**Square-frame vacuum gripper on its powered upper arm**

**Who and why**
- For integrators who move flat panels and want gripper and arm matched and delivered together.

**Gripper**
- Lifts airtight panels, 225 mm square and larger and up to 3 kg, from above, with a safety factor of four at -60 kPa.
- Copes with panels 5 mm out of flat, and keeps hold with one suction point uncovered.
- At most 225 x 225 mm in plan, and 50 mm from flange to panel.

**Arm**
- Carries 7 kg at the flange, gripper included, centred up to 50 mm ahead of it.
- Roll: ±190°, 550°/s, 17 N m. Bend: ±135°, 550°/s, 17 N m. Flange: ±360°, 1000°/s, 10 N m.
- Holds its pose when power is cut.
- Forearm at most 130 mm wide; nothing more than 90 mm behind the elbow axis.
- At most 11.5 kg with the gripper.
- Arm sealed to IP67.

**Must fit**
- Host elbow: face 64 mm from the arm's middle plane, Ø60 pilot, eight M5 and a Ø5 pin on Ø76.
- Host geometry: roll axis 40 mm above the elbow axis, wrist centre 440 mm ahead of it, flange face 80 mm from the wrist centre.
- Tool flange to ISO 9409-1-31.5-4-M5.
- Existing controller: 200 V, 450 W of motor output.
- The customer's valve and ejector stand on the elbow. They need compressed air and eight signal wires there, and feed the gripper through one 6 mm tube.

**Business**
- 200 sets a year. Mid-priced: cost matters, but not ahead of uptime.
- We are a small robot and tooling maker. We can't pay for tooling that needs thousands of parts, and one fitter builds each arm with hand tools.

---

**What the loads ask**

The worst static case for the bend axis is 7 kg centred 50 mm ahead of the flange, so 130 mm from the axis: 7 × 9.81 × 0.13 = 8.9 N m. The wrist's own kilogram or so adds about 0.5. Roll sees the same 9.4 N m when the wrist is bent square and the forearm lies level. The flange axis feels gravity only when a panel is off centre: 3 kg at 50 mm is 1.5 N m. The torque ratings therefore leave room for acceleration.

The gripper needs 3 × 9.81 × 4 = 118 N of suction.

**Many small cups**

Four corner cups would each need 29 N, an effective diameter of 25 mm at -60 kPa, and one uncovered cup would cost a quarter of the grip. I use twelve: eight round the rim on a 90 mm grid and four on the diagonals. Each needs 9.8 N, or 164 mm², which is an effective 14.4 mm from a 22 mm lip. Bellows cups take up uneven panels.

All twelve share one supply, so each fitting has a 1.2 mm restrictor. An open cup then leaks about 10 L/min (1.13 mm² × 200 m/s × 0.75). I expect the others to stay near -50 kPa, where eleven cups still give 11 × 164 × 0.05 = 90 N, three times the panel's weight.

**A frame that is its own manifold**

Twelve hoses would snag, and a milled aluminium frame needs long cross-drillings and plugs. It would also weigh about 1 kg, for some 0.37 L of material, out of a 7 kg payload. Printed PETG stays below 0.5 kg, and its air passages cost nothing extra. They are 6 mm wide with 45° roofs, so they print without support.

Rails and spokes are 15 × 20 mm. With a quarter of the 118 N at each corner, the spoke at its port sees about 5 MPa. PETG creeps under a screw head, so steel sleeves carry the clamping of the four M5 hub screws.

**Motors that don't fit in the wrist**

A motor on the flange axis would be simplest, but only 80 mm lie between bend axis and flange, and the motor alone is 88 mm long. Both wrist motors therefore lie across the forearm, 133.3 and 188.9 mm behind the wrist centre. Each drives a toothed belt on its own side. No cable then has to cross the bend or flange axis.

The bend belt drives a strain wave reducer in one cheek of the fork. The flange belt drives a cross shaft through the other cheek, then a pair of mitre gears and a reducer in the nose. The bend reducer's crossed-roller bearing carries one side of the wrist, and a 40 × 52 × 7 ball bearing on a hollow trunnion the other.

The motors' tails stand 9 mm past the opposite joint face, under that side's cover. The flange belt passes round the bend motor's tail.

**Folding the wrist back**

At 135° the nose's corner reaches 77 mm behind the bend axis. A flat fork root would have to lie behind that. A wedge-shaped root begins at 61 mm and falls away above and below, where the nose comes.

**Five leads through a turning joint**

A roll motor in line with its reducer would block the bore. I hang it 47.8 mm below the roll axis, with a belt to a hollow-shaft reducer. Two power leads, two encoder leads and an earth pass through an acetal liner, clear of the fast shaft. They lie as a loose coil of 3.5 turns in the forearm's neck. With about 600 mm free, ±190° twists them 190 / 0.6 = 317° a metre. Their life is to be tested.

**One motor, three ratios**

All axes use the same 150 W servo: 0.48 N m rated at 3000 rpm, 6000 rpm at most, with brake and absolute encoder. At 65% efficiency:

- Roll: 44/34 × 50 = 64.7:1, 20.2 N m, 5930 rpm at full speed.
- Bend: 34/48 × 80 = 56.7:1, 17.7 N m, 5190 rpm.
- Flange: 34/48 × 50 = 35.4:1, 11.0 N m, 5900 rpm. Bending at full speed adds 65 rpm, which still stays under 6000.

The reducers are rated at 25, 17 and 10 N m, and the controller limits the peaks to 56, 43 and 23. Six M4 screws on Ø30 carry the bend torque: at 4 N m each they clamp with 5 kN, and 6 × 5000 × 0.15 × 0.015 = 67 N m.

**Housings for two hundred sets**

Die casting needs thousands of parts. Milling the forearm from solid would start from a block of nearly 10 kg. Sand-cast A356 suits the forearm, wrist housing, casing and covers, with 1.5° of draft and machined seats. The forearm's neck, 80 mm outside and 68 inside, sees about 2 MPa at 45 N m, so strength doesn't set its wall.

Flat plates are laser cut; shafts, flange and liner are turned. Motors, reducers, belts, bearings, cups and fittings are bought. The motors and reducers are special builds made to order, which is a supply risk at this volume: lead times and spares must be settled with their makers before release.

**Sealing, building and servicing**

Three covers seat metal on metal over 2 mm O-rings squeezed by 25%. Lip seals close the roll joint, both sides of the wrist and the flange.

The fitter lays the coiled harness in the forearm first, then slides the wrist into the fork and adds the bend reducer, flange reducer and trunnion. Wrist motors and belts follow, then the roll reducer, casing and roll motor. Bracket, encoder board, connectors and covers close the arm, and the gripper goes on last.

Motor plates slide 4 mm to tension the belts. In-line plugs let the power leads be parted when the roll belt is changed. Air and signals for the customer's valve run inside the casing to two outlets on top.

**Check against the brief**

- Gripper size: met, 203 mm over the bellows and 44 mm from flange to lips.
- 3 kg at factor four: not shown yet. It takes 118 N, and the 164 mm² a cup is assumed; the cups' effective area is to be tested. With the panel upright, friction of 0.5 leaves only 1.5 kg at the same factor. The controller therefore keeps the gripper level while it holds a heavier panel, which then can't be set down on edge.
- One cup uncovered, and panels 5 mm out of flat: to be tested.
- 7 kg payload, torques and speeds: the drives meet all but the bend torque by calculation, with under 1% to spare on the flange motor's speed. Bend needs an efficiency of 17 / (0.48 × 56.7) = 62.5%, too near my assumed 65% to call met. The drives can't hold rated torque at full speed, which would take over 250 W from a 150 W motor; I ask the buyer whether both are needed at once. The 65% efficiency and the reducers' bearings under the tilting load are to be tested.
- Holding without power: a spring-applied brake in every motor; to be tested.
- Travel: roll is met. Bend and flange are met by the bare arm and missed with the gripper on. At 90° only 30 mm lie between frame and forearm, and the air elbow takes 17 of them, so the controller stops bend at ±95°. The tube limits the flange to ±180°. No frame this wide clears the forearm at 135° with the flange 80 mm from the wrist, and ±360° would take a rotary air joint, for which 6 mm of height are left. So I ask the buyer before release: are ±95° and ±180° enough with the gripper on?
- Forearm width: met, 117.6 mm over the hose pads. Behind the elbow axis: met, 77 mm.
- Mass: the budget is 8.9 kg and my sum of the groups is nearer 10. Both are under 11.5; to be weighed.
- IP67: to be tested.
- Host face, host geometry, tool flange, 200 V and 450 W, and the customer's air and signals: met as drawn, with the face at 64 mm, Ø60 and Ø76; axes at 40, 440 and 80 mm; four M5 on Ø31.5; 3 × 150 W; an air outlet and eight poles. Holes to fix the valve and ejector aren't in the casing yet and must be added.
- Price: not costed.
- Uptime: open; the lives of reducers, belts and bearings are to be worked out.
- One fitter with hand tools: to be tried on the first arm, press fits included.

Thin spots remain in the tool flange: 1.25 mm of steel outside its screw pockets, and 1.75 mm outside the pin and M5 holes, which the standard's sizes dictate. The pockets' wall is to be worked out at the 23 N m peak before release.

design.py (build123d, millimetres) builds the pieces and their assembly, and ends with product, the parts list, where each made piece names the folder of its shop programs. Its other words: bodies: what moves as one, the first standing still; joins: how the copies of a body hold; joints: a tree, each at 0 in the pose drawn; couples: gears, screws, belts and cables; cables: drawn only; order: each copy with the way it comes from, and how far; show: about six seconds of the product at work; stands: false if it is held, hung or bolted down; mounted: what a wall, door or bench holds; part_of: the larger machine; in_place: wound, tied or threaded where it sits; carries: the load of its use; yearly: how many are made in a year; spec: the ratings, loads, sizes and flows of such a product; drives: what moves each axis; tools: tool points with their payload; unit: two parts of one bought reducer or screw. Part 1 of 3:

FILE: design.py
import functools
import itertools
import math

from build123d import *


# ---------------------------------------------------------------- axes
# Arm pieces are drawn about the wrist centre: X back along the forearm, Y along the B axis.
FOREARM_TILT = 11
FLANGE_Z = -80
ELBOW_X, ELBOW_Z = 440, -40  # the U axis
R_RANGE, B_RANGE, T_RANGE = 190, 135, 360
R_RATIO, B_RATIO, T_RATIO = 50, 80, 50

# ---------------------------------------------------------------- threads and holes
PITCH = {3: 0.5, 4: 0.7, 5: 0.8}
CLEAR = {3: 3.4, 4: 4.5, 5: 5.5}
G18_D, G18_PITCH, G18_DRILL = 9.728, 0.907, 8.8  # ISO 228 G1/8
DRILL_POINT = 0.3  # height of a drill's point, in diameters
TAP_LEAD = 2  # pitches drilled past the thread
LEAD_IN = 0.5
SUNK_HEAD_D = 6.8
DRAFT, CAST_R = 1.5, 3
ROUND = 0.5523  # fullness of a circular section

# ---------------------------------------------------------------- gripper
FRAME_SIDE, FRAME_T, RAIL_W, HUB_D = 195, 20, 15, 80
WINDOW_R, FRAME_EDGE = 4, 1
PORT_PITCH = (FRAME_SIDE - RAIL_W) / 2
SPOKE_PORT = PORT_PITCH / 2
PORTS = [(x * PORT_PITCH, y * PORT_PITCH) for x in (-1, 0, 1) for y in (-1, 0, 1) if x or y] + [(x * SPOKE_PORT, y * SPOKE_PORT) for x in (-1, 1) for y in (-1, 1)]
INLET = (-PORT_PITCH, -37)
FIXING_PITCH, FIXING_D = 157, 5
DUCT_W, DUCT_FLOOR, DUCT_WALL, DUCT_FORK = 6, 13, 2, 71  # air passages
INLET_FLOOR, INLET_RAMP = 5.5, 28  # the passage dips under the inlet's thread
PORT_LEAD, THROAT_D = 1.4, 3.4  # the tap passes the stud, and the drill the tap, by the lead
GLAND_D, GLAND_DEPTH, GLAND_LEAD_IN, GLAND_STOCK = 10.4, 1.8, 0.5, 0.1  # O-ring seat at each port, bored for 20% squeeze
SPIGOT_DEPTH, PIN_DEPTH = 4, 6
SLEEVE_D, SLEEVE_BORE, SLEEVE_PRESS = 8, 5.4, 0.06  # compression limiters round the hub screws

CUP_H, LIP_D, BELLOWS_D, WAIST_D, CROWN_D, NECK_D = 22.8, 22, 23, 14, 15, 10
WAIST_Z, BELLOWS_Z, CROWN_Z, NECK_Z, CUP_WALL = 4.2, 8.7, 12.6, 15.6, 1.2
STUD_L, UNDERCUT_D, COLLAR_D, COLLAR_T = 8, 8, 13, 1.2
STEM_D, STEM_L, BARB_D, BARB_L, AIR_BORE, KEY_AF, KEY_DEPTH = 5.4, 4.3, 6.8, 3, 3, 3, 6
NECK_BORE = 4.6  # stretched over the stem, which squeezes its wall by 15%
FILTER_D, FILTER_T = 6, 0.6
ORIFICE_D, ORIFICE_Z = 1.2, (2, 3.5)  # an uncovered cup leaks 10 L/min, and the others keep -50 kPa
PUSH_IN_BASE_D, PUSH_IN_BASE_H, PUSH_IN_D, PUSH_IN_Z, PUSH_IN_L = 15, 3, 10, 11.5, 14.5
PUSH_IN_TURN, TUBE_D, PUSH_IN_BORE = -42, 6, 4

# ---------------------------------------------------------------- tool flange, ISO 9409-1-31.5-4-M5
TOOL_PCD, TOOL_D, TOOL_BORE, TOOL_DOWEL, TOOL_T = 31.5, 40, 20, 5, 10
TOOL_SCREWS = (75, 105, 165, 195, 255, 285)  # angles of the screws into the reducer
TOOL_SINK_D, TOOL_SINK = 6, 4
RING_BORE, RING_H, RING_PLAY = 15, 7.6, 0.04

# ---------------------------------------------------------------- wrist housing
BARREL_R, BARREL_Y = 36.5, 32.5
TOP_PAD, TOP_PAD_Z, TOP_PAD_R, TOP_PAD_SLOPE = 26, 38, 3, 20
BROW_X, BROW_W, BROW_TOP, BROW_Z, BROW_R, BROW_EDGE = -36, 44, 2, -34, 3, 2
POINTER_X, POINTER_W, POINTER_TIP, POINTER_BASE = -37.2, 12, 1, -7
CHIN_W, CHIN_Z, CHIN_HOLE_Y, CHIN_HOLE_Z = 35, -41, 13, -35
GREASE_Y, GREASE_Z = 5, -15
WRIST_NECK_D, WRIST_NECK_Z, NOSE_D, NOSE_Z = 56, -49, 65, -77
LUG_L, LUG_W, LUG_SLOPE, LUG_Z = 67, 40, 54, -74.5
CHAMBER_D, CHAMBER_Y, B_FACE_Y, WRIST_WALL = 39, 14, 18, 7
B_SEAL, TRUNNION_SEAL, T_SEAL, R_SEAL, CROSS_SEAL = (48, 60, 7), (40, 52, 5), (40, 58, 7), (90, 100, 7), (10, 16, 4)
TRUNNION_BEARING, CROSS_BEARING, PULLEY_BEARING, T_BEARING = (40, 52, 7), (10, 19, 5), (8, 19, 6), (8, 24, 8)
TRUNNION_END_Y, WRIST_THREAD, T_WEB_Z, T_LEDGE_D = 20, 6, -31, 22
RING_RELIEF_D, RING_RELIEF = 48, 0.5  # the shoulder touches the trunnion bearing's outer ring only
SEAL_OVERSIZE, SEAT_N7, JOURNAL_G6 = 0.2, 0.02, 0.01  # on the diameter

# ---------------------------------------------------------------- home notches: a 3 mm key lies in both of a pair when the axis is at zero
NOTCH_W, NOTCH_RUN, CHEEK_NOTCH_Y = 3, 8, 38.5
# radius of the root, and length
ROOT_NOTCH, CASING_NOTCH, BARREL_NOTCH, NOSE_NOTCH, FLANGE_NOTCH = (45.5, 6), (53.5, 6), (34, 5), (31, 4), (18.5, 2)

# ---------------------------------------------------------------- strain wave units
B_BODY_D, B_FLANGE_D, B_FLANGE_T, B_PCD, B_SCREWS = 48, 60, 3, 54, 8
B_CUP_D, B_OUTPUT_D, B_OUTPUT_PCD, B_PILOT_D, B_OUTPUT_SCREWS, B_GREASE_D = 43, 38, 30, 14, 6, 6
B_DOWEL_D, B_DOWEL_HEAD, B_DOWEL_L, B_DOWEL_LAND, SHANK_P6 = 4, 6, 10, 1.5, 0.02
B_DOWEL_PCD, B_DOWEL_ANGLE, B_DOWEL_DEPTH = 26, -90, 6.5
# The B unit's input shaft bears the belt's pull on a 6800 in the lid and an open 696 in the output hub; a lip seal keeps the grease from the belt
B_LID_BEARING, B_HUB_BEARING, B_LID_SEAL = (10, 19, 5), (6, 15, 5), (12, 20, 4)
B_LID_BEARING_Z, B_HUB_BEARING_Z, B_LID_SEAL_Z, B_LID_BOSS_D, B_END_PLAY = 18, 4, 17.5, 24, 0.1
T_CUP_D, T_BODY_D, T_FLANGE_D, T_FLANGE_T, T_PCD, T_SCREWS = 38, 45, 56, 7, 50.5, 6
T_FACE_Z, T_SEAT_Z, T_TOP_Z = FLANGE_Z + TOOL_T, -60, -36
# The T unit's input shaft bears the mitre gear's forces on the 628 behind the gear, which locates it, and an open 696 in the output hub, in which it floats
T_HUB_BEARING, T_HUB_BEARING_Z, T_HUB_FLOAT = (6, 15, 5), 4, 0.5
R_RING_D, R_RING_L, R_RING_PCD, R_PILOT_D, R_PILOT_L = 90, 22, 81, 70, 4
R_CASE_D, R_CASE_L, R_CASE_PCD, R_CASE_PILOT_D, R_SCREWS = 70, 16, 62, 54, 8
R_SHAFT_D, R_BORE, R_SHAFT_PCD, R_GREASE_Z = 30, 21, 25.5, 28

# ---------------------------------------------------------------- harness
POWER_D, SIGNAL_D, TRUNK_D, EARTH_D = 5.5, 4, 5, 2.5
BEND = 3.3  # radius of a lead's bends, in diameters
# The five leads that pass the roll axis: where each lies in the bundle, and its diameter
LAY = {"B power": (0, -3.1, POWER_D), "T power": (0, 3.1, POWER_D), "B signal": (4.4, 0, SIGNAL_D), "T signal": (-4.4, 0, SIGNAL_D), "earth": (-4.4, -3.7, EARTH_D)}
# In the forearm's neck the bundle is a loose coil, which winds up and opens as R turns: 600 mm lie free between the two grommets
COIL_X, COIL_R, COIL_PITCH, COIL_TURNS, COIL_END = 344, 23, 12.2, 3.5, 15
COIL_SWING, COIL_LEAD = 0.75, 50  # the turns and the extra length in which it swings out from the axis
LINER_D, LINER_BORE, LINER_L, LINER_FLANGE_D, LINER_FLANGE_T, LINER_PCD = 18.5, 16, 68, 42, 3, 33
GROMMET_D, GROMMET_LIP_D, GROMMET_LIP, GROMMET_WALL, GROMMET_SLIT = 20, 24.4, 2, 4, 0.2
GROMMET_SQUEEZE = 1.4  # on the diameter: it shuts the slits and grips the leads, in the rib's cored hole too
RIB_X, RIB_HOLE = 224, (-14, 27)
LUG_REACH, LUG_T, LUG_BARREL, SERRATED_T = 12, 0.8, 3.2, 0.5
EARTH_POSTS, FOREARM_EARTH = ((-15, 38), (15, 38)), (234, -12)
INLINE, INLINE_PLUGS = (9.6, 13.8, 33), {"B": (453, 22, 37), "T": (466, 22, 37)}

# ---------------------------------------------------------------- forearm and side covers
# x, half width, half height, fullness
FOREARM_ROWS = (
    (0, 56.5, 37, 1), (20, 57, 37.8, 1), (40, 57.5, 39.8, 1), (60, 58, 44, 1), (80, 58, 48, 1),
    *((x, 58, 50, 1) for x in range(100, 201, 20)),
    (220, 58, 47.5, 0.96), (240, 57, 44, 0.85), (260, 51, 41, 0.7), (280, 40.5, 39.5, 0.58),
    (300, 40, 40, ROUND), (320, 46, 46, ROUND), (342, 47, 47, ROUND),  # the root
)
FOREARM_ROOM = (
    (60, 34.5, 39.5, 1.1), (80, 34.5, 43.5, 1.1),
    *((x, 34.5, 45.5, 1.1) for x in range(100, 201, 20)),
    (220, 34.5, 43, 1.1), (240, 34.5, 39.5, 1), (260, 34.5, 36.5, 0.8), (280, 34.5, 35, 0.6),
    (300, 34, 34, ROUND), (320, 33, 33, ROUND), (342, 33, 33, ROUND),
)
ROOT_X, SEAM_Y, SEAM_END, RECESS_Y = 338, 42, 294, 39
FORK_Y, WEDGE_X, WEDGE_Z, WEDGE_ANGLE, FORK_R, FORK_EDGE, FORK_WALL = 33.5, 61, 11.5, 40, 9, 2.5, 5
KNEE_R, CREST_Z, CREST_ANGLE, CREST_R = 8, 47.5, 15, 20
PLATE_PAD_X, PLATE_PAD, PLATE_PAD_Z = 155, (40, 38), 51
WINDOW, WINDOW_CORNER, COVER_THREAD, ROOT_THREAD = (46, 49), 6, 7.5, 9.5
B_HAND_X, T_HAND, T_SOCKET_WAY = 92, (218, 35), (23, 29)  # how far the windows open at the motors' plugs
COVER_WALL, COVER_RIM = 4, 3.8  # the rim reaches so far inside the seal's line
# Each cover seats metal on metal, over a 2 mm O-ring in a groove: 25% squeeze
CORD_D, GROOVE_W, GROOVE_DEPTH, GROOVE_CORNER = 2, 2.5, 1.5, 8
SIDE_SEAL_R, SIDE_SEAL = 32.3, ((0, 22), (100, 39), (216, 39), (262, 7))
PULLEY_RELIEF_D, PULLEY_RELIEF_Y, HEAD_RELIEF_Y = 37, 52.5, 44.2
COVER_SCREWS = [(x, s * z) for x, z in ((19.5, 31.5), (110, 43.5), (248, 24)) for s in (1, -1)]
COVER_DOWELS, DOWEL_D, DOWEL_L, DOWEL_DEPTH, DOWEL_LEAD_IN = ((125, 43.5), (195, -43.5)), 3, 8, 5.5, 0.3
SLIP_D, SLIP_DEPTH = 3.1, 3.5  # the dowels' holes in the covers
COVER_SEAT_Y, COVER_SINK_D, COVER_BOSS_D = 45.5, 8, 13
COVER_PADS, COVER_PAD, COVER_PAD_Y, COVER_PAD_PITCH = (40, 229), (15, 35), 58.8, 22
PAD_THREAD, PAD_DRILLED, PAD_BACK_Y = 5, 6.4, 51  # the pads' holes are blind

# ---------------------------------------------------------------- motors, belts and gears
MOTOR_SIDE, MOTOR_PILOT_D, MOTOR_PCD, MOTOR_FLANGE_T, MOTOR_SHAFT_D = 40, 30, 46, 5, 10
STATOR_L, BRAKE_L, ENCODER_L = 54, 20, 14
SOCKET, SOCKET_X, SOCKET_Y, SOCKET_Z = (10, 8, 16), 5.5, 23.5, -68
PLATE, PLATE_T, PLATE_R, PLATE_SLOTS, PLATE_TRAVEL = (50, 70), 5, 5, (32, 58), 4
PLATE_Y, BOSS_Y = SEAM_Y - PLATE_T, 29  # the plates' seats, and the inner end of the screw bosses
BELT_PITCH, BELT_W, BELT_T, PITCH_LINE, TOOTH_R, TOOTH_DEPTH, TOOTH_TIP_R = 3, 6, 1.2, 0.38, 0.91, 1.28, 0.28  # HTD 3M
MOTOR_TEETH, WRIST_TEETH, R_MOTOR_TEETH, ROLL_TEETH = 48, 34, 34, 44
PULLEY_W, PULLEY_FLANGE_T, PULLEY_RIM, PULLEY_GAP, PULLEY_BOSS_D, ROLL_WEB = 9, 1, 1.8, 0.5, 11.4, 3.5
B_MOTOR_X, T_MOTOR_X, R_MOTOR_Z = 133.3, 188.9, -47.8  # for belts of 390, 501 and 213
# Each pulley and gear on an 8 mm shaft has a key to DIN 6885, and an end screw that draws it against a shoulder
SHAFT_D, HUB_L, KEY_W, KEY_L, KEY_SEAT, KEY_WAY, KEY_Z = 8, 7.5, 2, 6, 1.2, 1, -3.8
END_WASHER_D, END_WASHER_T, END_GAP, END_THREAD = 10, 2, 0.3, 7
MITRE_TEETH, MITRE_MODULE, MITRE_FACE, MITRE_TOE, MITRE_BACK, MITRE_HUB_D = 20, 1, 4.5, 7.6, 21, 16
SHIM = (8.1, 12, 0.5)  # behind each mitre gear, picked from 0.3 to 0.7 in steps of 0.05 to set its mounting distance
T_SHIM = (17, 23.9, 0.5)  # DIN 988, under the T bearing's outer ring, picked from 0.3 to 0.7 in steps of 0.05 to leave it 0 to 0.05 of end play
T_LEDGE_Z = -MITRE_BACK - SHIM[2]
T_BEARING_Z = T_LEDGE_Z - T_BEARING[2]
CROSS_COLLAR_D, CROSS_BEARING_Y, CROSS_SEAL_Y, TRUNNION_BORE, FIT = 12.5, 23, 33, 14, 0.02
PULLEY_BEARING_Y = SEAM_Y - PULLEY_BEARING[2]
CROSS_SHIM = (13, 18.9, 0.5)  # DIN 988, under the pulley bearing's outer ring, picked from 0.3 to 0.8 in steps of 0.05 to leave the cross shaft 0 to 0.05 of end play
PULLEY_LEDGE_Y = PULLEY_BEARING_Y - CROSS_SHIM[2]
CROSS_ENDS = (MITRE_TOE + END_GAP, SEAM_Y + HUB_L - END_GAP)

# ---------------------------------------------------------------- elbow casing
# x, half width, half height, fullness, height of the middle
CASING_ROWS = (
    (336, 55, 55, ROUND, 0), (344, 55, 55, ROUND, 0), (353, 55, 55.5, ROUND, -0.5), (368, 56, 60, 0.6, -5), (383, 57, 69, 0.74, -13), (398, 58, 75, 0.83, -19),
    *((x, 58, 76, 0.85, -20) for x in range(413, 504, 15)),
)
CAP_ROWS = ((485, 58.2, 76.2, 0.85, -20), (493, 57.2, 75, 0.85, -20), (501, 55, 72, 0.83, -20), (509, 50, 66, 0.8, -20), (517, 40, 54, 0.76, -20))
CASING_FRONT, CASING_BACK, CASING_WALL, CASING_BORE = 340, 489, 4.5, 94
R_SEAT_X = ROOT_X + R_RING_L + R_CASE_L
BULKHEAD_X, POST_X, POST_D = R_SEAT_X + 7, 398, 11
R_SHAFT_END = POST_X - PULLEY_GAP - ROLL_WEB
U_FACE_Y, U_BACK_Y, U_FLOOR_Y, U_BOSS_D, U_PCD, U_PILOT_D, U_PILOT_DEPTH = 64, 49, 55, 92, 76, 60, 4
U_DOWEL_D, U_DOWEL_DEPTH = 5, 8
CASING_THREAD, U_THREAD, PLUG_THREAD = 8.5, 9, 6
CAP_Z, MOUTH_L, REAR_SEAL = CAP_ROWS[0][4], 13, ((35, 53.5), (70, 26))
CAP_SCREWS = [(y, CAP_Z + z) for y in (-42, 42) for z in (-58, 58)]
CAP_DOWELS = [(s * 46.5, CAP_Z + s * 52.5) for s in (1, -1)]
CAP_SEAT_X, CAP_SINK_D = 498, 9.5
# MIL-DTL-26482, shells 22 and 14: x, z, shell, flange, pitch of the holes, and the rings of pins
RECEPTACLES = {"power": (456, -3, 34.9, 39.7, 31.75, ((0, 1), (13, 7), (25, 13))), "signal": (456, -45, 22.2, 28.6, 23, ((0, 1), (6.6, 6), (13.2, 12)))}
PLUG_L, PLUG_FLANGE_T, PLUG_GASKET_T, PLUG_GAP = 10, 2, 1, 0.8  # the gaskets are squeezed by 20%
PANEL_Y, PANEL_X, PANEL_Z, PANEL = -63, 456, -21, (46, 82)
# The tool's services: air in beside the connectors; air and eight signal wires out on top
AIR_IN, AIR_OUT_X, USER_X, OUTLET_Z, OUTLET_W = (414, -25), 414, 440, 60, 26
UNION_THREAD, UNION_L, USER_THREAD, USER_L = (14, 1), 20, (16, 1.5), 16
BRACKET_POSTS, BRACKET_OUTLINE, BRACKET_SPACER = (82, 24), ((47, 16.5), (30, 24)), 30
BRACKET_X, SPACER_STUD, SPACER_THREAD = POST_X + BRACKET_SPACER, 6, 9
BOARD_PLUGS = {"harness": (0, -13), "R": (-14, 13), "B": (0, 13), "T": (14, 13)}
BOARD, BOARD_T, BOARD_R, BOARD_HOLES, BOARD_SPACER = (60, 44), 1.6, 2, (52, 36), 40

# ---------------------------------------------------------------- turns that point a piece's z
FAR, NEAR, AFT, FORE, DOWN = Rot(-90, 0, 0), Rot(90, 0, 0), Rot(0, 90, 0), Rot(0, -90, 0), Rot(180, 0, 0)
ON = (Align.CENTER, Align.CENTER, Align.MIN)
UNDER = (Align.CENTER, Align.CENTER, Align.MAX)
REAR_JOINT = Pos(CASING_BACK, 0, CAP_Z) * AFT
SERVICES = (Pos(AIR_IN[0], PANEL_Y, AIR_IN[1]) * NEAR, Pos(AIR_OUT_X, 0, OUTLET_Z), Pos(USER_X, 0, OUTLET_Z))

# ---------------------------------------------------------------- grease inlets and outlets
WRIST_PORTS, WRIST_PORT_DEPTH = (Pos(BROW_X, GREASE_Y, GREASE_Z) * FORE, Pos(BARREL_R, 0, 0) * AFT), 13
CASING_PORTS, CASING_PORT_DEPTH = [Pos(ROOT_X + R_GREASE_Z, 0, 0) * side * Pos(0, 0, 55.5) for side in (FAR, NEAR)], 11


def circle_of(pcd, count, start=0):
    """Points evenly spaced on a pitch circle."""
    return [at_angle(pcd, start + 360 * k / count) for k in range(count)]


def at_angle(pcd, angle):
    return (pcd / 2 * math.cos(math.radians(angle)), pcd / 2 * math.sin(math.radians(angle)))


def corners(size, x=0, y=0):
    """The four corners of a rectangle about x, y."""
    return [(x + i * size[0] / 2, y + j * size[1] / 2) for i, j in ((-1, -1), (1, -1), (1, 1), (-1, 1))]


def pulley_r(teeth):
    return teeth * BELT_PITCH / math.tau - PITCH_LINE


def turned(*points):
    """A solid of revolution about z, from (radius, z) points."""
    with BuildPart() as body:
        with BuildSketch(Plane.XZ):
            Polygon(*points, align=None)
        revolve(axis=Axis.Z)
    return body.part


def bore(d, depth, lead_in=LEAD_IN):
    """The room of a flat-bottomed bore below z = 0, with its lead-in."""
    return turned((0, 0), (d / 2 + lead_in, 0), (d / 2, -lead_in), (d / 2, -depth), (0, -depth))


def drilled(d, depth, lead_in=LEAD_IN):
    """The room of a blind hole below z = 0, with its lead-in and the drill's point."""
    return turned((0, 0), (d / 2 + lead_in, 0), (d / 2, -lead_in), (d / 2, -depth), (0, -depth - d * DRILL_POINT))


def tapped(d, depth):
    """The room of a blind tapped hole below z = 0."""
    core, floor = (d - PITCH[d]) / 2, depth + TAP_LEAD * PITCH[d]
    return turned((0, 0), (d / 2, 0), (d / 2, -depth), (core, -depth), (core, -floor), (0, -floor - 2 * core * DRILL_POINT))


def grease_port(depth):
    """The room of an M5 port below z = 0, tapped through; it takes a nipple at service."""
    return turned((0, 1), (2.5, 1), (2.5, -depth), (0, -depth))


def notch(root, length):
    """The room of a home notch below z = 0, open toward +x."""
    with BuildPart() as room:
        with BuildSketch():
            with Locations((root + NOTCH_RUN / 2, 0)):
                SlotOverall(NOTCH_RUN, NOTCH_W)
        extrude(amount=-length)
    return room.part


def all_round(points):
    """An outline that is symmetric both ways, from the corners of its first quarter."""
    half = [*points, *((-x, y) for x, y in points[::-1])]
    return half + [(-x, -y) for x, y in half]


def section(x, w, h, full, z=0, lean=0, half=False):
    """A rounded section across X. Its top and bottom fall away from the middle by lean, as draft."""
    fall = full * w * math.tan(math.radians(lean))
    quarters = [Edge.make_bezier((x, a * w, z), (x, a * w, z + b * full * h), (x, a * full * w, z + b * (h - fall)), (x, 0, z + b * h))
                for a, b in ((1, 1), (-1, 1), (-1, -1), (1, -1))]
    return Face(Wire(quarters[:2] + [Edge.make_line((x, -w, z), (x, w, z))] if half else quarters))


@functools.cache
def skin(rows, wall=0, lean=0, barrel=False):
    """The smooth body through rows, or the room inside its wall. A barrel closes the first row round the Y axis."""
    inset = []
    for k, (x, w, h, *rest) in enumerate(rows):
        a, b = rows[max(k - 1, 0)], rows[min(k + 1, len(rows) - 1)]
        across, up = (math.hypot(1, (b[i] - a[i]) / (b[0] - a[0])) for i in (1, 2))
        inset.append((x, w - wall * across, h - wall * up, *rest))
    with BuildPart() as body:
        loft([section(*row, lean=lean) for row in inset])
        if barrel:
            revolve(section(*inset[0], half=True), Axis.Y, -180)
    return body.part


# ================================================================ gripper
def duct(start, end):
    """A straight air passage with a 45 degree roof, which prints without support. It dips where it passes the inlet."""
    a, b = Vector(*start, DUCT_FLOOR), Vector(*end, DUCT_FLOOR)
    way, half, inlet = (b - a).normalized(), DUCT_W / 2, Vector(*INLET, DUCT_FLOOR)
    dip = [inlet - way * INLET_RAMP, Vector(*INLET, INLET_FLOOR), inlet + way * INLET_RAMP] if a.X == b.X == inlet.X else []
    with BuildPart() as passage:
        for here, there in itertools.pairwise((a - way * half, *dip, b + way * half)):
            with BuildSketch(Plane(here, x_dir=(-way.Y, way.X, 0), z_dir=way)):
                Polygon((-half, 0), (half, 0), (half, DUCT_WALL), (0, DUCT_WALL + half), (-half, DUCT_WALL), align=None)
            extrude(amount=(there - here).length, dir=(there - here).normalized())
    return passage.part


def port():
    """The room of a G1/8 port below z = 0: O-ring seat, socket, and a 45 degree end in the passage."""
    # The port is printed smooth, then bored and tapped, so it stands here with the seat's stock and at the tap's core size
    gland, core, throat, depth = GLAND_D / 2 - GLAND_STOCK, G18_DRILL / 2, THROAT_D / 2, STUD_L + 2 * PORT_LEAD
    end = depth + core - throat
    return turned((0, 0), (gland + GLAND_LEAD_IN, 0), (gland, -GLAND_LEAD_IN), (gland, -GLAND_DEPTH), (core, core - gland - GLAND_DEPTH), (core, -depth), (throat, -end), (0, -end))


def make_gripper_frame():
    inside = FRAME_SIDE - 2 * RAIL_W
    with BuildPart() as frame:
        with BuildSketch() as windows:
            Rectangle(inside, inside)
            for angle in (45, -45):
                Rectangle(2 * FRAME_SIDE, RAIL_W, rotation=angle, mode=Mode.SUBTRACT)
            Circle(HUB_D / 2, mode=Mode.SUBTRACT)
            fillet(windows.vertices(), WINDOW_R)
            with GridLocations(FIXING_PITCH, FIXING_PITCH, 2, 2):
                Circle(FIXING_D / 2)
        with BuildSketch() as plan:
            RectangleRounded(FRAME_SIDE, FRAME_SIDE, RAIL_W / 2)
            add(windows.sketch, mode=Mode.SUBTRACT)
        extrude(plan.sketch, FRAME_T)
        fillet(frame.edges().group_by(Axis.Z)[-1], FRAME_EDGE)
        # Hub, for the ISO 9409-1 flange: four holes for the screws' sleeves, four for its pin, and the seat of the centring ring, all reamed
        with Locations(*((*p, FRAME_T) for p in circle_of(TOOL_PCD, 4, 45))):
            add(bore(SLEEVE_D, FRAME_T), mode=Mode.SUBTRACT)
        with Locations(*((*p, FRAME_T) for p in circle_of(TOOL_PCD, 4))):
            add(bore(TOOL_DOWEL, FRAME_T), mode=Mode.SUBTRACT)
        with Locations((0, 0, FRAME_T)):
            add(drilled(TOOL_BORE, SPIGOT_DEPTH), mode=Mode.SUBTRACT)
        # From the inlet a passage runs both ways round the rails, to the last port of each
        p = PORT_PITCH
        for run in itertools.pairwise([(p, DUCT_FORK), (p, p), (-p, p), (-p, -p), (p, -p), (p, 0)]):
            add(duct(*run), mode=Mode.SUBTRACT)
        # At each corner a branch passes the fixing hole into the spoke
        for run in (((DUCT_FORK, DUCT_FORK), (p - 1, DUCT_FORK)), ((SPOKE_PORT, SPOKE_PORT), (DUCT_FORK - 2, DUCT_FORK - 2))):
            passage = duct(*run)
            with PolarLocations(0, 4):
                add(passage, mode=Mode.SUBTRACT)
        with Locations(*(Pos(*p) * DOWN for p in PORTS), (*INLET, FRAME_T)):
            add(port(), mode=Mode.SUBTRACT)
    return frame.part


def make_bellows_cup():
    lip, fold, waist, crown, neck, stem = (d / 2 for d in (LIP_D, BELLOWS_D, WAIST_D, CROWN_D, NECK_D, STEM_D))
    barb_z = CUP_H - STEM_L
    with BuildPart() as cup:
        with BuildSketch(Plane.XZ) as wall:
            outside = [(lip, 0), (lip, 0.8), (waist, WAIST_Z), (fold, BELLOWS_Z - 1.2), (fold, BELLOWS_Z + 1.2), (crown, CROWN_Z),
                       (crown, NECK_Z - 1.6), (neck, NECK_Z), (neck, CUP_H)]
            inside = [(stem, CUP_H), (NECK_BORE / 2, CUP_H - LEAD_IN), (NECK_BORE / 2, barb_z),
                      (BARB_D / 2, barb_z), (stem, barb_z - BARB_L), (stem, CROWN_Z), (crown - CUP_WALL, CROWN_Z - 0.8),
                      (fold - CUP_WALL, BELLOWS_Z + 0.4), (fold - CUP_WALL, BELLOWS_Z - 0.5), (waist - 1.5 * CUP_WALL, WAIST_Z), (lip - 0.8, 0)]
            Polygon(*outside, *inside, align=None)
            fillet([v for v in wall.vertices() if 1 < v.Y < NECK_Z + 0.1 and v.X > stem + 1], 0.5)
        revolve(axis=Axis.Z)
    return cup.part


def stud_profile(length):
    """A G1/8 stud above z = 0, with the undercut that holds its O-ring."""
    major = G18_D / 2
    return [(UNDERCUT_D / 2, 0), (UNDERCUT_D / 2, GLAND_DEPTH), (major, GLAND_DEPTH), (major, length - 0.7), (major - 0.7, length)]


def make_cup_fitting():
    barb_z = -COLLAR_T - STEM_L
    tip_z = barb_z - BARB_L
    with BuildPart() as fitting:
        with BuildSketch(Plane.XZ):
            Polygon((AIR_BORE / 2, tip_z), (STEM_D / 2, tip_z), (BARB_D / 2, barb_z - 0.3), (BARB_D / 2, barb_z), (STEM_D / 2, barb_z), (STEM_D / 2, -COLLAR_T),
                    (COLLAR_D / 2, -COLLAR_T), (COLLAR_D / 2, 0), *stud_profile(STUD_L), (FILTER_D / 2, STUD_L), (FILTER_D / 2, STUD_L - FILTER_T),
                    (AIR_BORE / 2, STUD_L - FILTER_T), (AIR_BORE / 2, ORIFICE_Z[1]), (ORIFICE_D / 2, ORIFICE_Z[1]), (ORIFICE_D / 2, ORIFICE_Z[0]), (AIR_BORE / 2, ORIFICE_Z[0]), align=None)
        revolve(axis=Axis.Z)
        with BuildSketch(Plane.XY.offset(tip_z)):  # socket for a hexagon key
            RegularPolygon(KEY_AF / 2 + 0.03, 6, major_radius=False)
        extrude(amount=KEY_DEPTH, mode=Mode.SUBTRACT)
    return fitting.part


def make_mesh_filter():
    with BuildPart() as mesh:
        Cylinder((FILTER_D + 0.08) / 2, FILTER_T, align=ON)
        with Locations((0, 0), *circle_of(3.6, 6)):  # the open area of the weave, as seven holes
            Cylinder(0.75, FILTER_T, align=ON, mode=Mode.SUBTRACT)
    return mesh.part


def make_o_ring(inside, cord):
    with BuildPart() as ring:
        Torus((inside + cord) / 2, cord / 2)
    return ring.part


def make_elbow_stud():
    air, base = PUSH_IN_BORE / 2, PUSH_IN_BASE_D / 2
    with BuildPart() as stud:
        with BuildSketch(Plane.XZ):
            Polygon((air, -STUD_L), *((r, -z) for r, z in stud_profile(STUD_L)[::-1]), (base, 0), (base, PUSH_IN_BASE_H - 1), (base - 2, PUSH_IN_BASE_H),
                    (3, PUSH_IN_BASE_H), (3, 6.5), (3.4, 6.5), (3, 8), (air, 8), align=None)
        revolve(axis=Axis.Z)
        with BuildSketch(Plane.XY.offset(-STUD_L)):
            Rectangle(PUSH_IN_BASE_D + 1, PUSH_IN_BASE_D - 1)  # spanner flats
        extrude(amount=PUSH_IN_Z + STUD_L, mode=Mode.INTERSECT)
    return stud.part


def make_elbow_housing():
    r, air = PUSH_IN_D / 2, PUSH_IN_BORE / 2
    swivel = turned((0, 0), (3.05, 0), (3.05, 6.45), (3.45, 6.45), (3.45, 8.1), (air, 8.1), (air, PUSH_IN_Z), (0, PUSH_IN_Z))
    arm = turned((0, 0), (r - 0.4, 0), (r - 0.4, 6), (r + 0.2, 6.3), (r + 0.2, PUSH_IN_L), (0, PUSH_IN_L))
    socket = turned((0, -air), (air, -air), (air, 2), (TUBE_D / 2 + 0.05, 2), (TUBE_D / 2 + 0.05, 7), (4.3, 7), (4.3, PUSH_IN_L), (0, PUSH_IN_L))
    with BuildPart() as housing:
        with Locations((0, 0, PUSH_IN_BASE_H + 0.1)):
            Cylinder(r, PUSH_IN_Z + r - PUSH_IN_BASE_H - 0.3, align=ON)
        fillet(housing.edges().sort_by(Axis.Z)[-1], r - 0.6)
        with Locations(Pos(0, 0, PUSH_IN_Z) * AFT):
            add(arm)
            add(socket, mode=Mode.SUBTRACT)
        add(swivel, mode=Mode.SUBTRACT)
    return housing.part


def make_grab_ring():
    with BuildPart() as ring:
        add(turned((4.3, 9.6), (4.3, 9.9), (3.8, 9.9), (TUBE_D / 2 - 0.1, 9), (TUBE_D / 2 - 0.1, 8.7), (3.8, 9.6)))
        with PolarLocations(2.9, 8):
            Box(1.4, 0.4, 10, align=ON, mode=Mode.SUBTRACT)
    return ring.part


def make_guide_sleeve():
    return turned((4.3, 9.9), (4.3, PUSH_IN_L + 0.5), (3.65, PUSH_IN_L + 0.5), (3.65, 12), (3.95, 12), (3.95, 9.9))


def make_release_collar():
    tube = TUBE_D / 2 + 0.05
    return turned((tube, 10), (3.3, 10), (3.9, 11.2), (3.9, 12), (3.6, 12), (3.6, 15.8), (5.7, 15.8), (5.7, 16.6), (5.2, 17.2), (tube, 17.2))


def make_hub_sleeve():
    r, inside = (SLEEVE_D + SLEEVE_PRESS) / 2, SLEEVE_BORE / 2
    return turned((inside, 0), (r - 0.3, 0), (r, 1), (r, FRAME_T), (inside, FRAME_T))


def make_centring_ring():
    r = (TOOL_BORE - RING_PLAY) / 2
    with BuildPart() as ring:
        Cylinder(r, RING_H, align=ON)
        chamfer(ring.edges().filter_by(GeomType.CIRCLE), LEAD_IN)
        Cylinder(RING_BORE / 2, RING_H, align=ON, mode=Mode.SUBTRACT)
    return ring.part


# ================================================================ wrist
def make_tool_flange():
    """Its tool face is at z = 0, and the reducer above it."""
    sink = turned((0, 0), (TOOL_SINK_D / 2, 0), (TOOL_SINK_D / 2, TOOL_SINK), (CLEAR[3] / 2, TOOL_SINK), (CLEAR[3] / 2, TOOL_T), (0, TOOL_T))
    with BuildPart() as flange:
        Cylinder(TOOL_D / 2, TOOL_T, align=ON)
        Cylinder(TOOL_BORE / 2, TOOL_T, align=ON, mode=Mode.SUBTRACT)
        chamfer(flange.edges().filter_by(GeomType.CIRCLE), LEAD_IN)
        with Locations(*circle_of(TOOL_PCD, 4, 45), at_angle(TOOL_PCD, 0)):
            Cylinder(TOOL_DOWEL / 2, TOOL_T, align=ON, mode=Mode.SUBTRACT)
        with Locations(*(at_angle(TOOL_PCD, a) for a in TOOL_SCREWS)):
            add(sink, mode=Mode.SUBTRACT)
        with Locations(DOWN * Rot(0, 0, -90)):
            add(notch(*FLANGE_NOTCH), mode=Mode.SUBTRACT)
    return flange.part


def front_pad(width, bottom):
    with BuildPart() as pad:
        with BuildSketch(Plane.XZ):
            with Locations((BROW_X / 2, (BROW_TOP + bottom) / 2)):
                RectangleRounded(-BROW_X, BROW_TOP - bottom, BROW_R)
        extrude(amount=width / 2, both=True, taper=DRAFT)
        fillet([edge for end in pad.faces().filter_by(Plane.XZ) for edge in end.edges()], BROW_EDGE)
    return pad.part


def top_pad():
    with BuildPart() as pad:
        with BuildSketch(Plane.XY.offset(TOP_PAD_Z + 1)):
            RectangleRounded(TOP_PAD - 1, TOP_PAD - 1, TOP_PAD_R)
        extrude(amount=-8, taper=-TOP_PAD_SLOPE)
        with BuildSketch(Plane.XZ):
            Rectangle(2 * TOP_PAD, 2 * TOP_PAD_Z)
        extrude(amount=TOP_PAD, both=True, taper=DRAFT, mode=Mode.INTERSECT)
    return pad.part


@functools.cache
def wrist_body(stock=0, nose_stock=0):
    """The outside of the wrist housing, parted at Y = 0; the stocks lengthen barrel and nose."""
    lean, end = math.tan(math.radians(DRAFT)), BARREL_Y + stock
    neck, reach = WRIST_NECK_D / 2, NOSE_D * 0.7
    rim, edge = BARREL_R - BARREL_Y * lean, BARREL_Y - 1
    barrel = turned((0, -end), (rim - 1 - stock, -end), (rim, -edge), (BARREL_R, 0), (rim, edge), (rim - 1 - stock, end), (0, end))
    cone = turned((0, 0), (neck, 0), (neck, WRIST_NECK_Z), (reach, WRIST_NECK_Z - (reach - neck) * math.tan(math.radians(LUG_SLOPE))), (reach, 2 * NOSE_Z), (0, 2 * NOSE_Z))
    with BuildPart() as body:
        with BuildSketch(Plane.XZ):
            Rectangle(LUG_L, -LUG_Z, align=(Align.CENTER, Align.MAX))
        extrude(amount=LUG_W / 2, both=True, taper=DRAFT)
        fillet([edge for edge in body.edges().filter_by(Axis.Z) if abs(edge.center().Y) > 1], 2)
        Cylinder(NOSE_D / 2, nose_stock - NOSE_Z, align=UNDER)
        add(cone, mode=Mode.INTERSECT)
        with Locations(FAR):
            add(barrel)
        add([front_pad(BROW_W, BROW_Z), front_pad(CHIN_W, CHIN_Z), top_pad()])
        with BuildSketch(Plane.YZ.offset(POINTER_X)):  # the raised pointer
            Polygon((0, POINTER_TIP), (-POINTER_W / 2, POINTER_BASE), (0, POINTER_BASE - 0.5), (POINTER_W / 2, POINTER_BASE), align=None)
        extrude(amount=3)
    return body.part


def wrist_room():
    """The cored grease chamber round the mitre gears, and the hollow in the neck."""
    with BuildPart() as room:
        with BuildSketch(Plane.XZ.offset(2 - CHAMBER_Y)):
            Circle(BARREL_R - WRIST_WALL)
            with Locations((0, 1 - CHAMBER_D / 2)):
                Rectangle(2 * BARREL_R, 2 * BARREL_R, align=(Align.CENTER, Align.MIN), mode=Mode.INTERSECT)
        extrude(amount=CHAMBER_Y + TRUNNION_END_Y - 5)
        with Locations((0, 0, T_WEB_Z)):
            Cylinder(T_BODY_D / 2 - 2, T_WEB_Z - T_SEAT_Z + 1.5, align=UNDER)
        fillet(room.edges(), CAST_R)
    return room.part


def make_wrist_housing():
    with BuildPart() as housing:
        add(wrist_body())
        add(wrist_room(), mode=Mode.SUBTRACT)
        # Far side: seal seat, room for the B unit, its pilot, screws and dowel
        with Locations(FAR * Pos(0, 0, BARREL_Y)):
            add(bore(B_SEAL[1], B_SEAL[2]), mode=Mode.SUBTRACT)
            add(bore(B_BODY_D + 2, BARREL_Y - B_FACE_Y), mode=Mode.SUBTRACT)
        with Locations(FAR * Pos(0, 0, B_FACE_Y)):
            add(bore(B_PILOT_D, B_FACE_Y), mode=Mode.SUBTRACT)
            with Locations(*circle_of(B_OUTPUT_PCD, B_OUTPUT_SCREWS)):
                Cylinder(CLEAR[4] / 2, B_FACE_Y - CHAMBER_Y, align=UNDER, mode=Mode.SUBTRACT)
            with Locations(at_angle(B_DOWEL_PCD, B_DOWEL_ANGLE)):
                add(bore(B_DOWEL_D, B_FACE_Y - CHAMBER_Y, DOWEL_LEAD_IN), mode=Mode.SUBTRACT)
        # Near side: seat of bearing and seal, through which the B unit's screws and washers pass, and the gear chamber
        with Locations(NEAR * Pos(0, 0, BARREL_Y)):
            add(bore(TRUNNION_BEARING[1] - SEAT_N7, BARREL_Y - TRUNNION_END_Y), mode=Mode.SUBTRACT)
            Cylinder(RING_RELIEF_D / 2, BARREL_Y - TRUNNION_END_Y + RING_RELIEF, align=UNDER, mode=Mode.SUBTRACT)
            add(bore(CHAMBER_D, BARREL_Y + CHAMBER_Y), mode=Mode.SUBTRACT)
        # Nose: seal seat, seat of the T unit, seat of its bearing under a ledge
        with Locations(Pos(0, 0, NOSE_Z) * DOWN):
            add(bore(T_SEAL[1], T_SEAL[2]), mode=Mode.SUBTRACT)
            add(bore(T_FLANGE_D + 0.6, T_SEAT_Z - NOSE_Z), mode=Mode.SUBTRACT)
        for z, d, depth in ((T_SEAT_Z, T_BODY_D, T_TOP_Z - T_SEAT_Z + 1), (T_WEB_Z, T_BEARING[1], T_LEDGE_Z - T_WEB_Z), (T_WEB_Z, T_LEDGE_D, -T_WEB_Z)):
            with Locations(Pos(0, 0, z) * DOWN):
                add(bore(d, depth), mode=Mode.SUBTRACT)
        with Locations(*(Pos(*p, T_SEAT_Z) * DOWN for p in circle_of(T_PCD, T_SCREWS))):
            add(tapped(3, WRIST_THREAD), mode=Mode.SUBTRACT)
        # Front: two holes for a hose bracket, and the grease inlet; the outlet is at the back
        with Locations(*(Pos(BROW_X, y, CHIN_HOLE_Z) * FORE for y in (-CHIN_HOLE_Y, CHIN_HOLE_Y))):
            add(tapped(4, WRIST_THREAD), mode=Mode.SUBTRACT)
        with Locations(*WRIST_PORTS):
            add(grease_port(WRIST_PORT_DEPTH), mode=Mode.SUBTRACT)
        for place, size in ((FAR * Pos(0, 0, BARREL_Y), BARREL_NOTCH), (Pos(0, 0, NOSE_Z) * DOWN * Rot(0, 0, -90), NOSE_NOTCH)):
            with Locations(place):
                add(notch(*size), mode=Mode.SUBTRACT)
    return housing.part


def make_trunnion():
    """Drawn along z, which is the distance from the middle of the wrist. Inside: a bearing at each end, and the cross shaft's seal between them."""
    journal, pilot, flange = (TRUNNION_BEARING[0] - JOURNAL_G6) / 2, (B_BODY_D - FIT) / 2, B_FLANGE_D / 2
    seat, seal, land = CROSS_BEARING[1] / 2, CROSS_SEAL[1] / 2, TRUNNION_BORE / 2
    top, inner, c = RECESS_Y + B_FLANGE_T, CROSS_BEARING_Y + CROSS_BEARING[2], LEAD_IN
    with BuildPart() as trunnion:
        with BuildSketch(Plane.XZ):
            Polygon((seat + c, TRUNNION_END_Y), (journal - c, TRUNNION_END_Y), (journal, TRUNNION_END_Y + c), (journal, FORK_Y), (pilot - c, FORK_Y), (pilot, FORK_Y + c),
                    (pilot, RECESS_Y), (flange, RECESS_Y), (flange, top), (seat + c, top), (seat, top - c), (seat, PULLEY_LEDGE_Y), (land, PULLEY_LEDGE_Y), (land, CROSS_SEAL_Y),
                    (seal, CROSS_SEAL_Y), (seal, inner + c), (seal + c, inner), (seat, inner), (seat, TRUNNION_END_Y + c), align=None)
        revolve(axis=Axis.Z)
        with Locations(*((*p, top) for p in circle_of(B_PCD, B_SCREWS, 22.5))):
            Cylinder(CLEAR[3] / 2, B_FLANGE_T, align=UNDER, mode=Mode.SUBTRACT)
    return trunnion.part


def stub(shoulder, end):
    """The outline of an 8 mm shaft's end, with its lead-in."""
    r, lead_in = SHAFT_D / 2, math.copysign(LEAD_IN, end - shoulder)
    return [(r, shoulder), (r, end - lead_in), (r - LEAD_IN, end), (0, end)]


@functools.cache
def shaft_end():
    """What the end screw and the key take out of a shaft that ends on z = 0; the key seat is on +x."""
    with BuildPart() as room:
        add(tapped(3, END_THREAD))
        with BuildSketch(Plane.YZ.offset(SHAFT_D / 2 - KEY_SEAT)):
            SlotOverall(KEY_L - 2 * (KEY_Z + END_GAP), KEY_W, rotation=90)
        extrude(amount=KEY_W)
    return room.part


@functools.cache
def keyed_bore(length):
    """The room of a hub's bore above z = 0, with its keyway on +x, and a lead-in at z = 0."""
    with BuildPart() as room:
        with Locations(DOWN):
            add(bore(SHAFT_D, length, 0.3))
        Box(SHAFT_D / 2 + KEY_WAY, KEY_W, length, align=(Align.MIN, Align.CENTER, Align.MIN))
    return room.part


def make_cross_shaft():
    collar, track, back = CROSS_COLLAR_D / 2, CROSS_BEARING[0] / 2, MITRE_BACK + SHIM[2]
    with BuildPart() as shaft:
        with BuildSketch(Plane.XZ):
            Polygon(*stub(back, CROSS_ENDS[0])[::-1], (collar, back), (collar, CROSS_BEARING_Y), (track, CROSS_BEARING_Y), (track, PULLEY_BEARING_Y - 1), (track - 0.3, PULLEY_BEARING_Y),
                    *stub(PULLEY_BEARING_Y, CROSS_ENDS[1]), align=None)
        revolve(axis=Axis.Z)
        with Locations(Pos(0, 0, CROSS_ENDS[0]) * DOWN, Pos(0, 0, CROSS_ENDS[1])):
            add(shaft_end(), mode=Mode.SUBTRACT)
    return shaft.part


def make_mitre_gear():
    """Its cone's apex is the origin, and its hub at +z."""
    # The pair has spiral teeth, one of each hand, for its 8.7 m/s; they are drawn straight
    m, half = MITRE_MODULE, math.sqrt(0.5)
    cone = m * MITRE_TEETH / 2 / half  # cone distance, and radius of the equivalent spur gear
    inner = 1 - MITRE_FACE / cone
    base = cone * math.cos(math.radians(20))

    def on_back(height, scale=1.0):
        return (scale * (cone + height) * half, scale * (cone - height) * half)

    def flank(height, side, scale):
        involute = lambda r: math.tan(a := math.acos(min(base / r, 1))) - a
        angle = side * ((math.pi * m / 4 + 0.06) / cone + involute(cone + height) - involute(cone)) / half
        r, z = on_back(height, scale)
        return (r, r * math.tan(angle), z)

    heights = [k * m for k in (-1.25, -0.6, -0.2, 0.2, 0.6, 1.2)]
    gap = Solid.make_loft([Wire.make_polygon([flank(h, -1, s) for h in heights[::-1]] + [flank(h, 1, s) for h in heights]) for s in (inner - 0.05, 1.05)], ruled=True)
    toe, boss = on_back(-1.6 * m, inner)[0], SHIM[1] / 2
    with BuildPart() as gear:
        add(turned((0, MITRE_TOE), (toe, MITRE_TOE), on_back(m, inner), on_back(m), on_back(MITRE_HUB_D / 2 / half - cone), (MITRE_HUB_D / 2, MITRE_BACK - 0.5),
                   (boss, MITRE_BACK - 0.5), (boss, MITRE_BACK), (0, MITRE_BACK)))
        with PolarLocations(0, MITRE_TEETH):
            add(gap, mode=Mode.SUBTRACT)
        with Locations(Pos(0, 0, MITRE_BACK) * DOWN):
            add(keyed_bore(MITRE_BACK), mode=Mode.SUBTRACT)
    return gear.part


# ================================================================ strain wave units: output face at z = 0, input toward +z
def race(r, z, way=1):
    """The V of a crossed-roller raceway."""
    return [(r, z - 1.5), (r + 1.5, z), (r, z + 1.5)][::way]


def wave_generator(cup_r, start, end, shaft_r, shoulder, tip):
    with BuildPart() as generator:
        add(turned((0, start), (cup_r, start), (cup_r, end), (cup_r - 3, end), (cup_r - 3, end - 2), (shaft_r, end - 2), (shaft_r, shoulder), *stub(shoulder, tip)))
        with Locations((0, 0, tip)):
            add(shaft_end(), mode=Mode.SUBTRACT)
    return generator.part


def make_b_circular_spline():
    seat, out, teeth, body = RECESS_Y - B_FACE_Y, B_OUTPUT_D / 2 + 0.1, B_CUP_D / 2 + 0.1, (B_BODY_D - FIT) / 2
    top, ledge, mouth = seat + B_FLANGE_T, B_LID_BEARING_Z + B_LID_BEARING[2], B_LID_SEAL_Z - B_LID_SEAL[2]
    bearing, seal, boss = B_LID_BEARING[1] / 2, B_LID_SEAL[1] / 2, B_LID_BOSS_D / 2
    with BuildPart() as case:
        add(turned((out, 1), (body - LEAD_IN, 1), (body, 2), (body, seat), (B_FLANGE_D / 2, seat), (B_FLANGE_D / 2, top), (bearing - 1, top), (bearing - 1, ledge), (bearing, ledge),
                   (bearing, B_LID_SEAL_Z), (seal, B_LID_SEAL_Z), (seal, mouth + LEAD_IN), (seal + LEAD_IN, mouth), (boss, mouth), (boss, top - 1.5),
                   (teeth, top - 1.5), (teeth, 5.9), (out, 5.9), *race(out, 3.5, -1)))
        with Locations(*((*p, top) for p in circle_of(B_PCD, B_SCREWS, 22.5))):
            Cylinder(CLEAR[3] / 2, B_FLANGE_T, align=UNDER, mode=Mode.SUBTRACT)
    return case.part

def make_b_flexspline():
    """Grease from the gear chamber reaches its teeth through the hub and the open bearing in it."""
    r, teeth, pilot, way = B_OUTPUT_D / 2, B_CUP_D / 2, (B_PILOT_D - FIT) / 2, B_GREASE_D / 2
    bearing, hub, relief = B_HUB_BEARING[1] / 2, B_HUB_BEARING_Z + B_HUB_BEARING[2], B_HUB_BEARING_Z - 1.5
    with BuildPart() as cup:
        add(turned((way, -3), (pilot - LEAD_IN, -3), (pilot, LEAD_IN - 3), (pilot, 0), (r, 0), *race(r, 3.5), (r, 6), (teeth, 6), (teeth, 22), (teeth - 0.5, 22), (teeth - 0.5, 6.5),
                   (r - 0.5, 6.5), (r - 0.5, hub), (bearing + LEAD_IN, hub), (bearing, hub - LEAD_IN), (bearing, B_HUB_BEARING_Z), (bearing - 1, B_HUB_BEARING_Z), (bearing - 1, relief), (way, relief)))
        with Locations(*circle_of(B_OUTPUT_PCD, B_OUTPUT_SCREWS)):
            Cylinder(2, 8, align=ON, mode=Mode.SUBTRACT)
        with Locations(Pos(*at_angle(B_DOWEL_PCD, B_DOWEL_ANGLE)) * DOWN):
            add(bore(B_DOWEL_HEAD, B_DOWEL_DEPTH, DOWEL_LEAD_IN), mode=Mode.SUBTRACT)
    return cup.part


def make_b_wave_generator():
    """Its cam is dished round the boss of the lid. A collar faces each bearing's inner ring, and the larger is the seal's track."""
    cam, start, end, shoulder, tip = B_CUP_D / 2 - 0.6, 14.5, 21.5, SEAM_Y - B_FACE_Y, CROSS_ENDS[1] - B_FACE_Y
    pilot, journal, track, dish = B_HUB_BEARING[0] / 2, B_LID_BEARING[0] / 2, B_LID_SEAL[0] / 2, B_LID_BOSS_D / 2 + 0.5
    collar, floor = B_HUB_BEARING_Z + B_HUB_BEARING[2] + B_END_PLAY, B_LID_SEAL_Z - B_LID_SEAL[2] - 0.5
    with BuildPart() as generator:
        add(turned((0, B_HUB_BEARING_Z), (pilot - LEAD_IN, B_HUB_BEARING_Z), (pilot, B_HUB_BEARING_Z + LEAD_IN), (pilot, collar), (pilot + 1, collar), (pilot + 1, floor - 3),
                   (dish + 2.5, floor - 3), (dish + 2.5, start), (cam, start), (cam, end), (cam - 3, end), (cam - 3, end - 2), (dish, end - 2), (dish, floor),
                   (track, floor), (track, B_LID_BEARING_Z - 1), (track - 0.3, B_LID_BEARING_Z), (journal, B_LID_BEARING_Z), (journal, shoulder), *stub(shoulder, tip)))
        with Locations((0, 0, tip)):
            add(shaft_end(), mode=Mode.SUBTRACT)
    return generator.part


def make_t_circular_spline():
    seat, top, out, body, teeth = T_SEAT_Z - T_FACE_Z, T_TOP_Z - T_FACE_Z, TOOL_D / 2 + 0.1, (T_BODY_D - FIT) / 2, T_CUP_D / 2 + 0.1
    collar = T_BEARING[1] / 2 - 0.3  # holds the outer ring of the gear's bearing against the housing's ledge, through a shim that its spigot centres
    spigot, face = T_SHIM[0] / 2 - 0.05, T_BEARING_Z - T_SHIM[2] - T_FACE_Z
    with BuildPart() as case:
        add(turned((out, seat - T_FLANGE_T), (T_FLANGE_D / 2, seat - T_FLANGE_T), (T_FLANGE_D / 2, seat), (body, seat), (body, top - LEAD_IN), (body - LEAD_IN, top),
                   (collar, top), (collar, face), (spigot, face), (spigot, face + 0.25), (spigot - 1, face + 0.25), (spigot - 1, top),
                   (5.55, top), (5.55, top - 3), (teeth, top - 3), (teeth, 8.6), (out, 8.6), *race(out, 6, -1)))
        with Locations(*circle_of(T_PCD, T_SCREWS)):
            Cylinder(CLEAR[3] / 2, seat, align=ON, mode=Mode.SUBTRACT)
    return case.part


def make_t_flexspline():
    r, teeth, pilot = TOOL_D / 2, T_CUP_D / 2, (TOOL_BORE - FIT) / 2
    bearing, hub, relief = T_HUB_BEARING[1] / 2, T_HUB_BEARING_Z + T_HUB_BEARING[2], T_HUB_BEARING_Z - 1.5
    with BuildPart() as cup:
        add(turned((0, -6), (pilot - LEAD_IN, -6), (pilot, LEAD_IN - 6), (pilot, 0), (r, 0), *race(r, 6), (r, 8.5), (teeth, 8.5), (teeth, 30.5), (teeth - 0.5, 30.5), (teeth - 0.5, hub),
                   (bearing + LEAD_IN, hub), (bearing, hub - LEAD_IN), (bearing, T_HUB_BEARING_Z), (bearing - 1, T_HUB_BEARING_Z), (bearing - 1, relief), (0, relief)))
        with Locations(*(at_angle(TOOL_PCD, a) for a in TOOL_SCREWS)):
            Cylinder(1.5, 7.5, align=ON, mode=Mode.SUBTRACT)
    return cup.part


def make_t_wave_generator():
    """Its shaft runs on past the cam into the bearing in the output hub; a collar keeps that bearing in its seat."""
    start, pilot, collar = 23.5, T_HUB_BEARING[0] / 2, T_HUB_BEARING_Z + T_HUB_BEARING[2] + T_HUB_FLOAT
    with BuildPart() as generator:
        add(wave_generator(T_CUP_D / 2 - 0.6, start, 30, 5.5, T_BEARING_Z - T_FACE_Z, -CROSS_ENDS[0] - T_FACE_Z))
        add(turned((0, T_HUB_BEARING_Z), (pilot - LEAD_IN, T_HUB_BEARING_Z), (pilot, T_HUB_BEARING_Z + LEAD_IN), (pilot, collar), (pilot + 1, collar), (pilot + 1, start), (0, start)))
    return generator.part


def make_r_flexspline():
    """The hat-shaped flexspline, with the bearing's outer ring and the output cover."""
    ring, pilot, case = R_RING_D / 2, (R_PILOT_D - FIT) / 2, R_CASE_D / 2 + 0.1
    with BuildPart() as hat:
        add(turned((R_BORE / 2, -R_PILOT_L), (pilot - LEAD_IN, -R_PILOT_L), (pilot, LEAD_IN - R_PILOT_L), (pilot, 0), (ring, 0), (ring, R_RING_L - 1), (ring - 0.5, R_RING_L), (case, R_RING_L),
                   *race(case, 14, -1), (case, 5), (25.5, 5), (25.5, 34), (24.9, 34), (24.9, 4), (R_BORE / 2, 4)))
        with Locations(*circle_of(R_RING_PCD, R_SCREWS, 22.5)):
            Cylinder(CLEAR[4] / 2, R_RING_L, align=ON, mode=Mode.SUBTRACT)
        with Locations(*((*p, -R_PILOT_L) for p in circle_of(LINER_PCD, 3))):
            Cylinder(1.5, 7, align=ON, mode=Mode.SUBTRACT)
    return hat.part


def make_r_circular_spline():
    r, face, pilot, shaft = R_CASE_D / 2, R_RING_L + R_CASE_L, (R_CASE_PILOT_D - FIT) / 2, R_SHAFT_D / 2 + 0.05
    with BuildPart() as case:
        add(turned((25.6, 5.5), (r, 5.5), *race(r, 14), (r, face), (pilot, face), (pilot, face + R_PILOT_L - LEAD_IN), (pilot - LEAD_IN, face + R_PILOT_L), (shaft, face + R_PILOT_L),
                   (shaft, 34.5), (25.6, 34.5)))
        with Locations(*((*p, face) for p in circle_of(R_CASE_PCD, R_SCREWS, 22.5))):
            Cylinder(2, 9, align=UNDER, mode=Mode.SUBTRACT)
        with Locations(Pos(0, 0, R_GREASE_Z) * FAR):  # from the casing's grease ports to the teeth
            Cylinder(1.5, R_CASE_D + 1, mode=Mode.SUBTRACT)
    return case.part


def make_r_wave_generator():
    r, end = R_SHAFT_D / 2, R_SHAFT_END - ROOT_X
    with BuildPart() as generator:
        add(turned((R_BORE / 2, 4.5), (r, 4.5), (r, 26), (24.8, 26), (24.8, 34), (r, 34), (r, end - 0.3), (r - 0.3, end), (R_BORE / 2, end)))
        with Locations(*((*p, end) for p in circle_of(R_SHAFT_PCD, 4, 45))):
            Cylinder(1.5, 6, align=UNDER, mode=Mode.SUBTRACT)
    return generator.part


def make_cable_liner():
    r, inside, flange = LINER_D / 2, LINER_BORE / 2, LINER_FLANGE_D / 2
    with BuildPart() as liner:
        with BuildSketch(Plane.XZ):
            Polygon((inside + 1, -LINER_FLANGE_T), (flange, -LINER_FLANGE_T), (flange, 0), (r, 0), (r, LINER_L - LEAD_IN), (r - LEAD_IN, LINER_L), (inside + LEAD_IN, LINER_L),
                    (inside, LINER_L - LEAD_IN), (inside, 1 - LINER_FLANGE_T), align=None)
        revolve(axis=Axis.Z)
        with Locations(*circle_of(LINER_PCD, 3)):
            Cylinder(CLEAR[3] / 2, LINER_FLANGE_T, align=UNDER, mode=Mode.SUBTRACT)
    return liner.part


# ================================================================ forearm
@functools.cache
def fork_gap(grown=0):
    """The gap between the cheeks, whose root is a wedge that clears the nose at both ends of the B axis."""
    lean, top, back = math.tan(math.radians(DRAFT)), 60, -100
    slope, crest = math.radians(WEDGE_ANGLE), math.radians(WEDGE_ANGLE if grown else CREST_ANGLE)
    knee = (WEDGE_X + grown, WEDGE_Z - grown * math.tan(slope / 2))
    brow = (knee[0] + (CREST_Z - knee[1]) / math.tan(slope), CREST_Z)
    with BuildPart() as gap:
        with BuildSketch(Plane.XZ) as root:
            Polygon((back, 0), (knee[0] - knee[1] * lean, 0), knee, *([] if grown else [brow]), (brow[0] + (top - CREST_Z) / math.tan(crest), top), (back, top), align=None)
            for z, r in ((knee[1], KNEE_R - grown), (CREST_Z, CREST_R)):
                if blended := [v for v in root.vertices() if abs(v.Y - z) < 0.01]:
                    fillet(blended, r)
        extrude(amount=top, both=True)
        with BuildSketch(Plane.YZ):
            half = FORK_Y + grown
            Polygon((-half, 0), (half, 0), (half + top * lean, top), (-half - top * lean, top), align=None)
        extrude(amount=-2 * back, both=True, mode=Mode.INTERSECT)
        fillet([edge for edge in gap.edges() if edge.center().X > WEDGE_X / 2 and abs(edge.center().Y) > 1 and 0.1 < edge.center().Z < top - 0.1], FORK_R + grown)
        mirror(about=Plane.XY)
    return gap.part


@functools.cache
def forearm_body():
    """The forearm's outside, covers included."""
    with BuildPart() as body:
        add(skin(FOREARM_ROWS, barrel=True))
        add(fork_gap(), mode=Mode.SUBTRACT)
        fillet(body.edges(Select.NEW), FORK_EDGE)
        with BuildSketch(Plane.XY.offset(PLATE_PAD_Z)):  # pad for the rating plate
            with Locations((PLATE_PAD_X, 0)):
                RectangleRounded(*PLATE_PAD, 3)
        extrude(amount=-3, taper=-20)
    return body.part
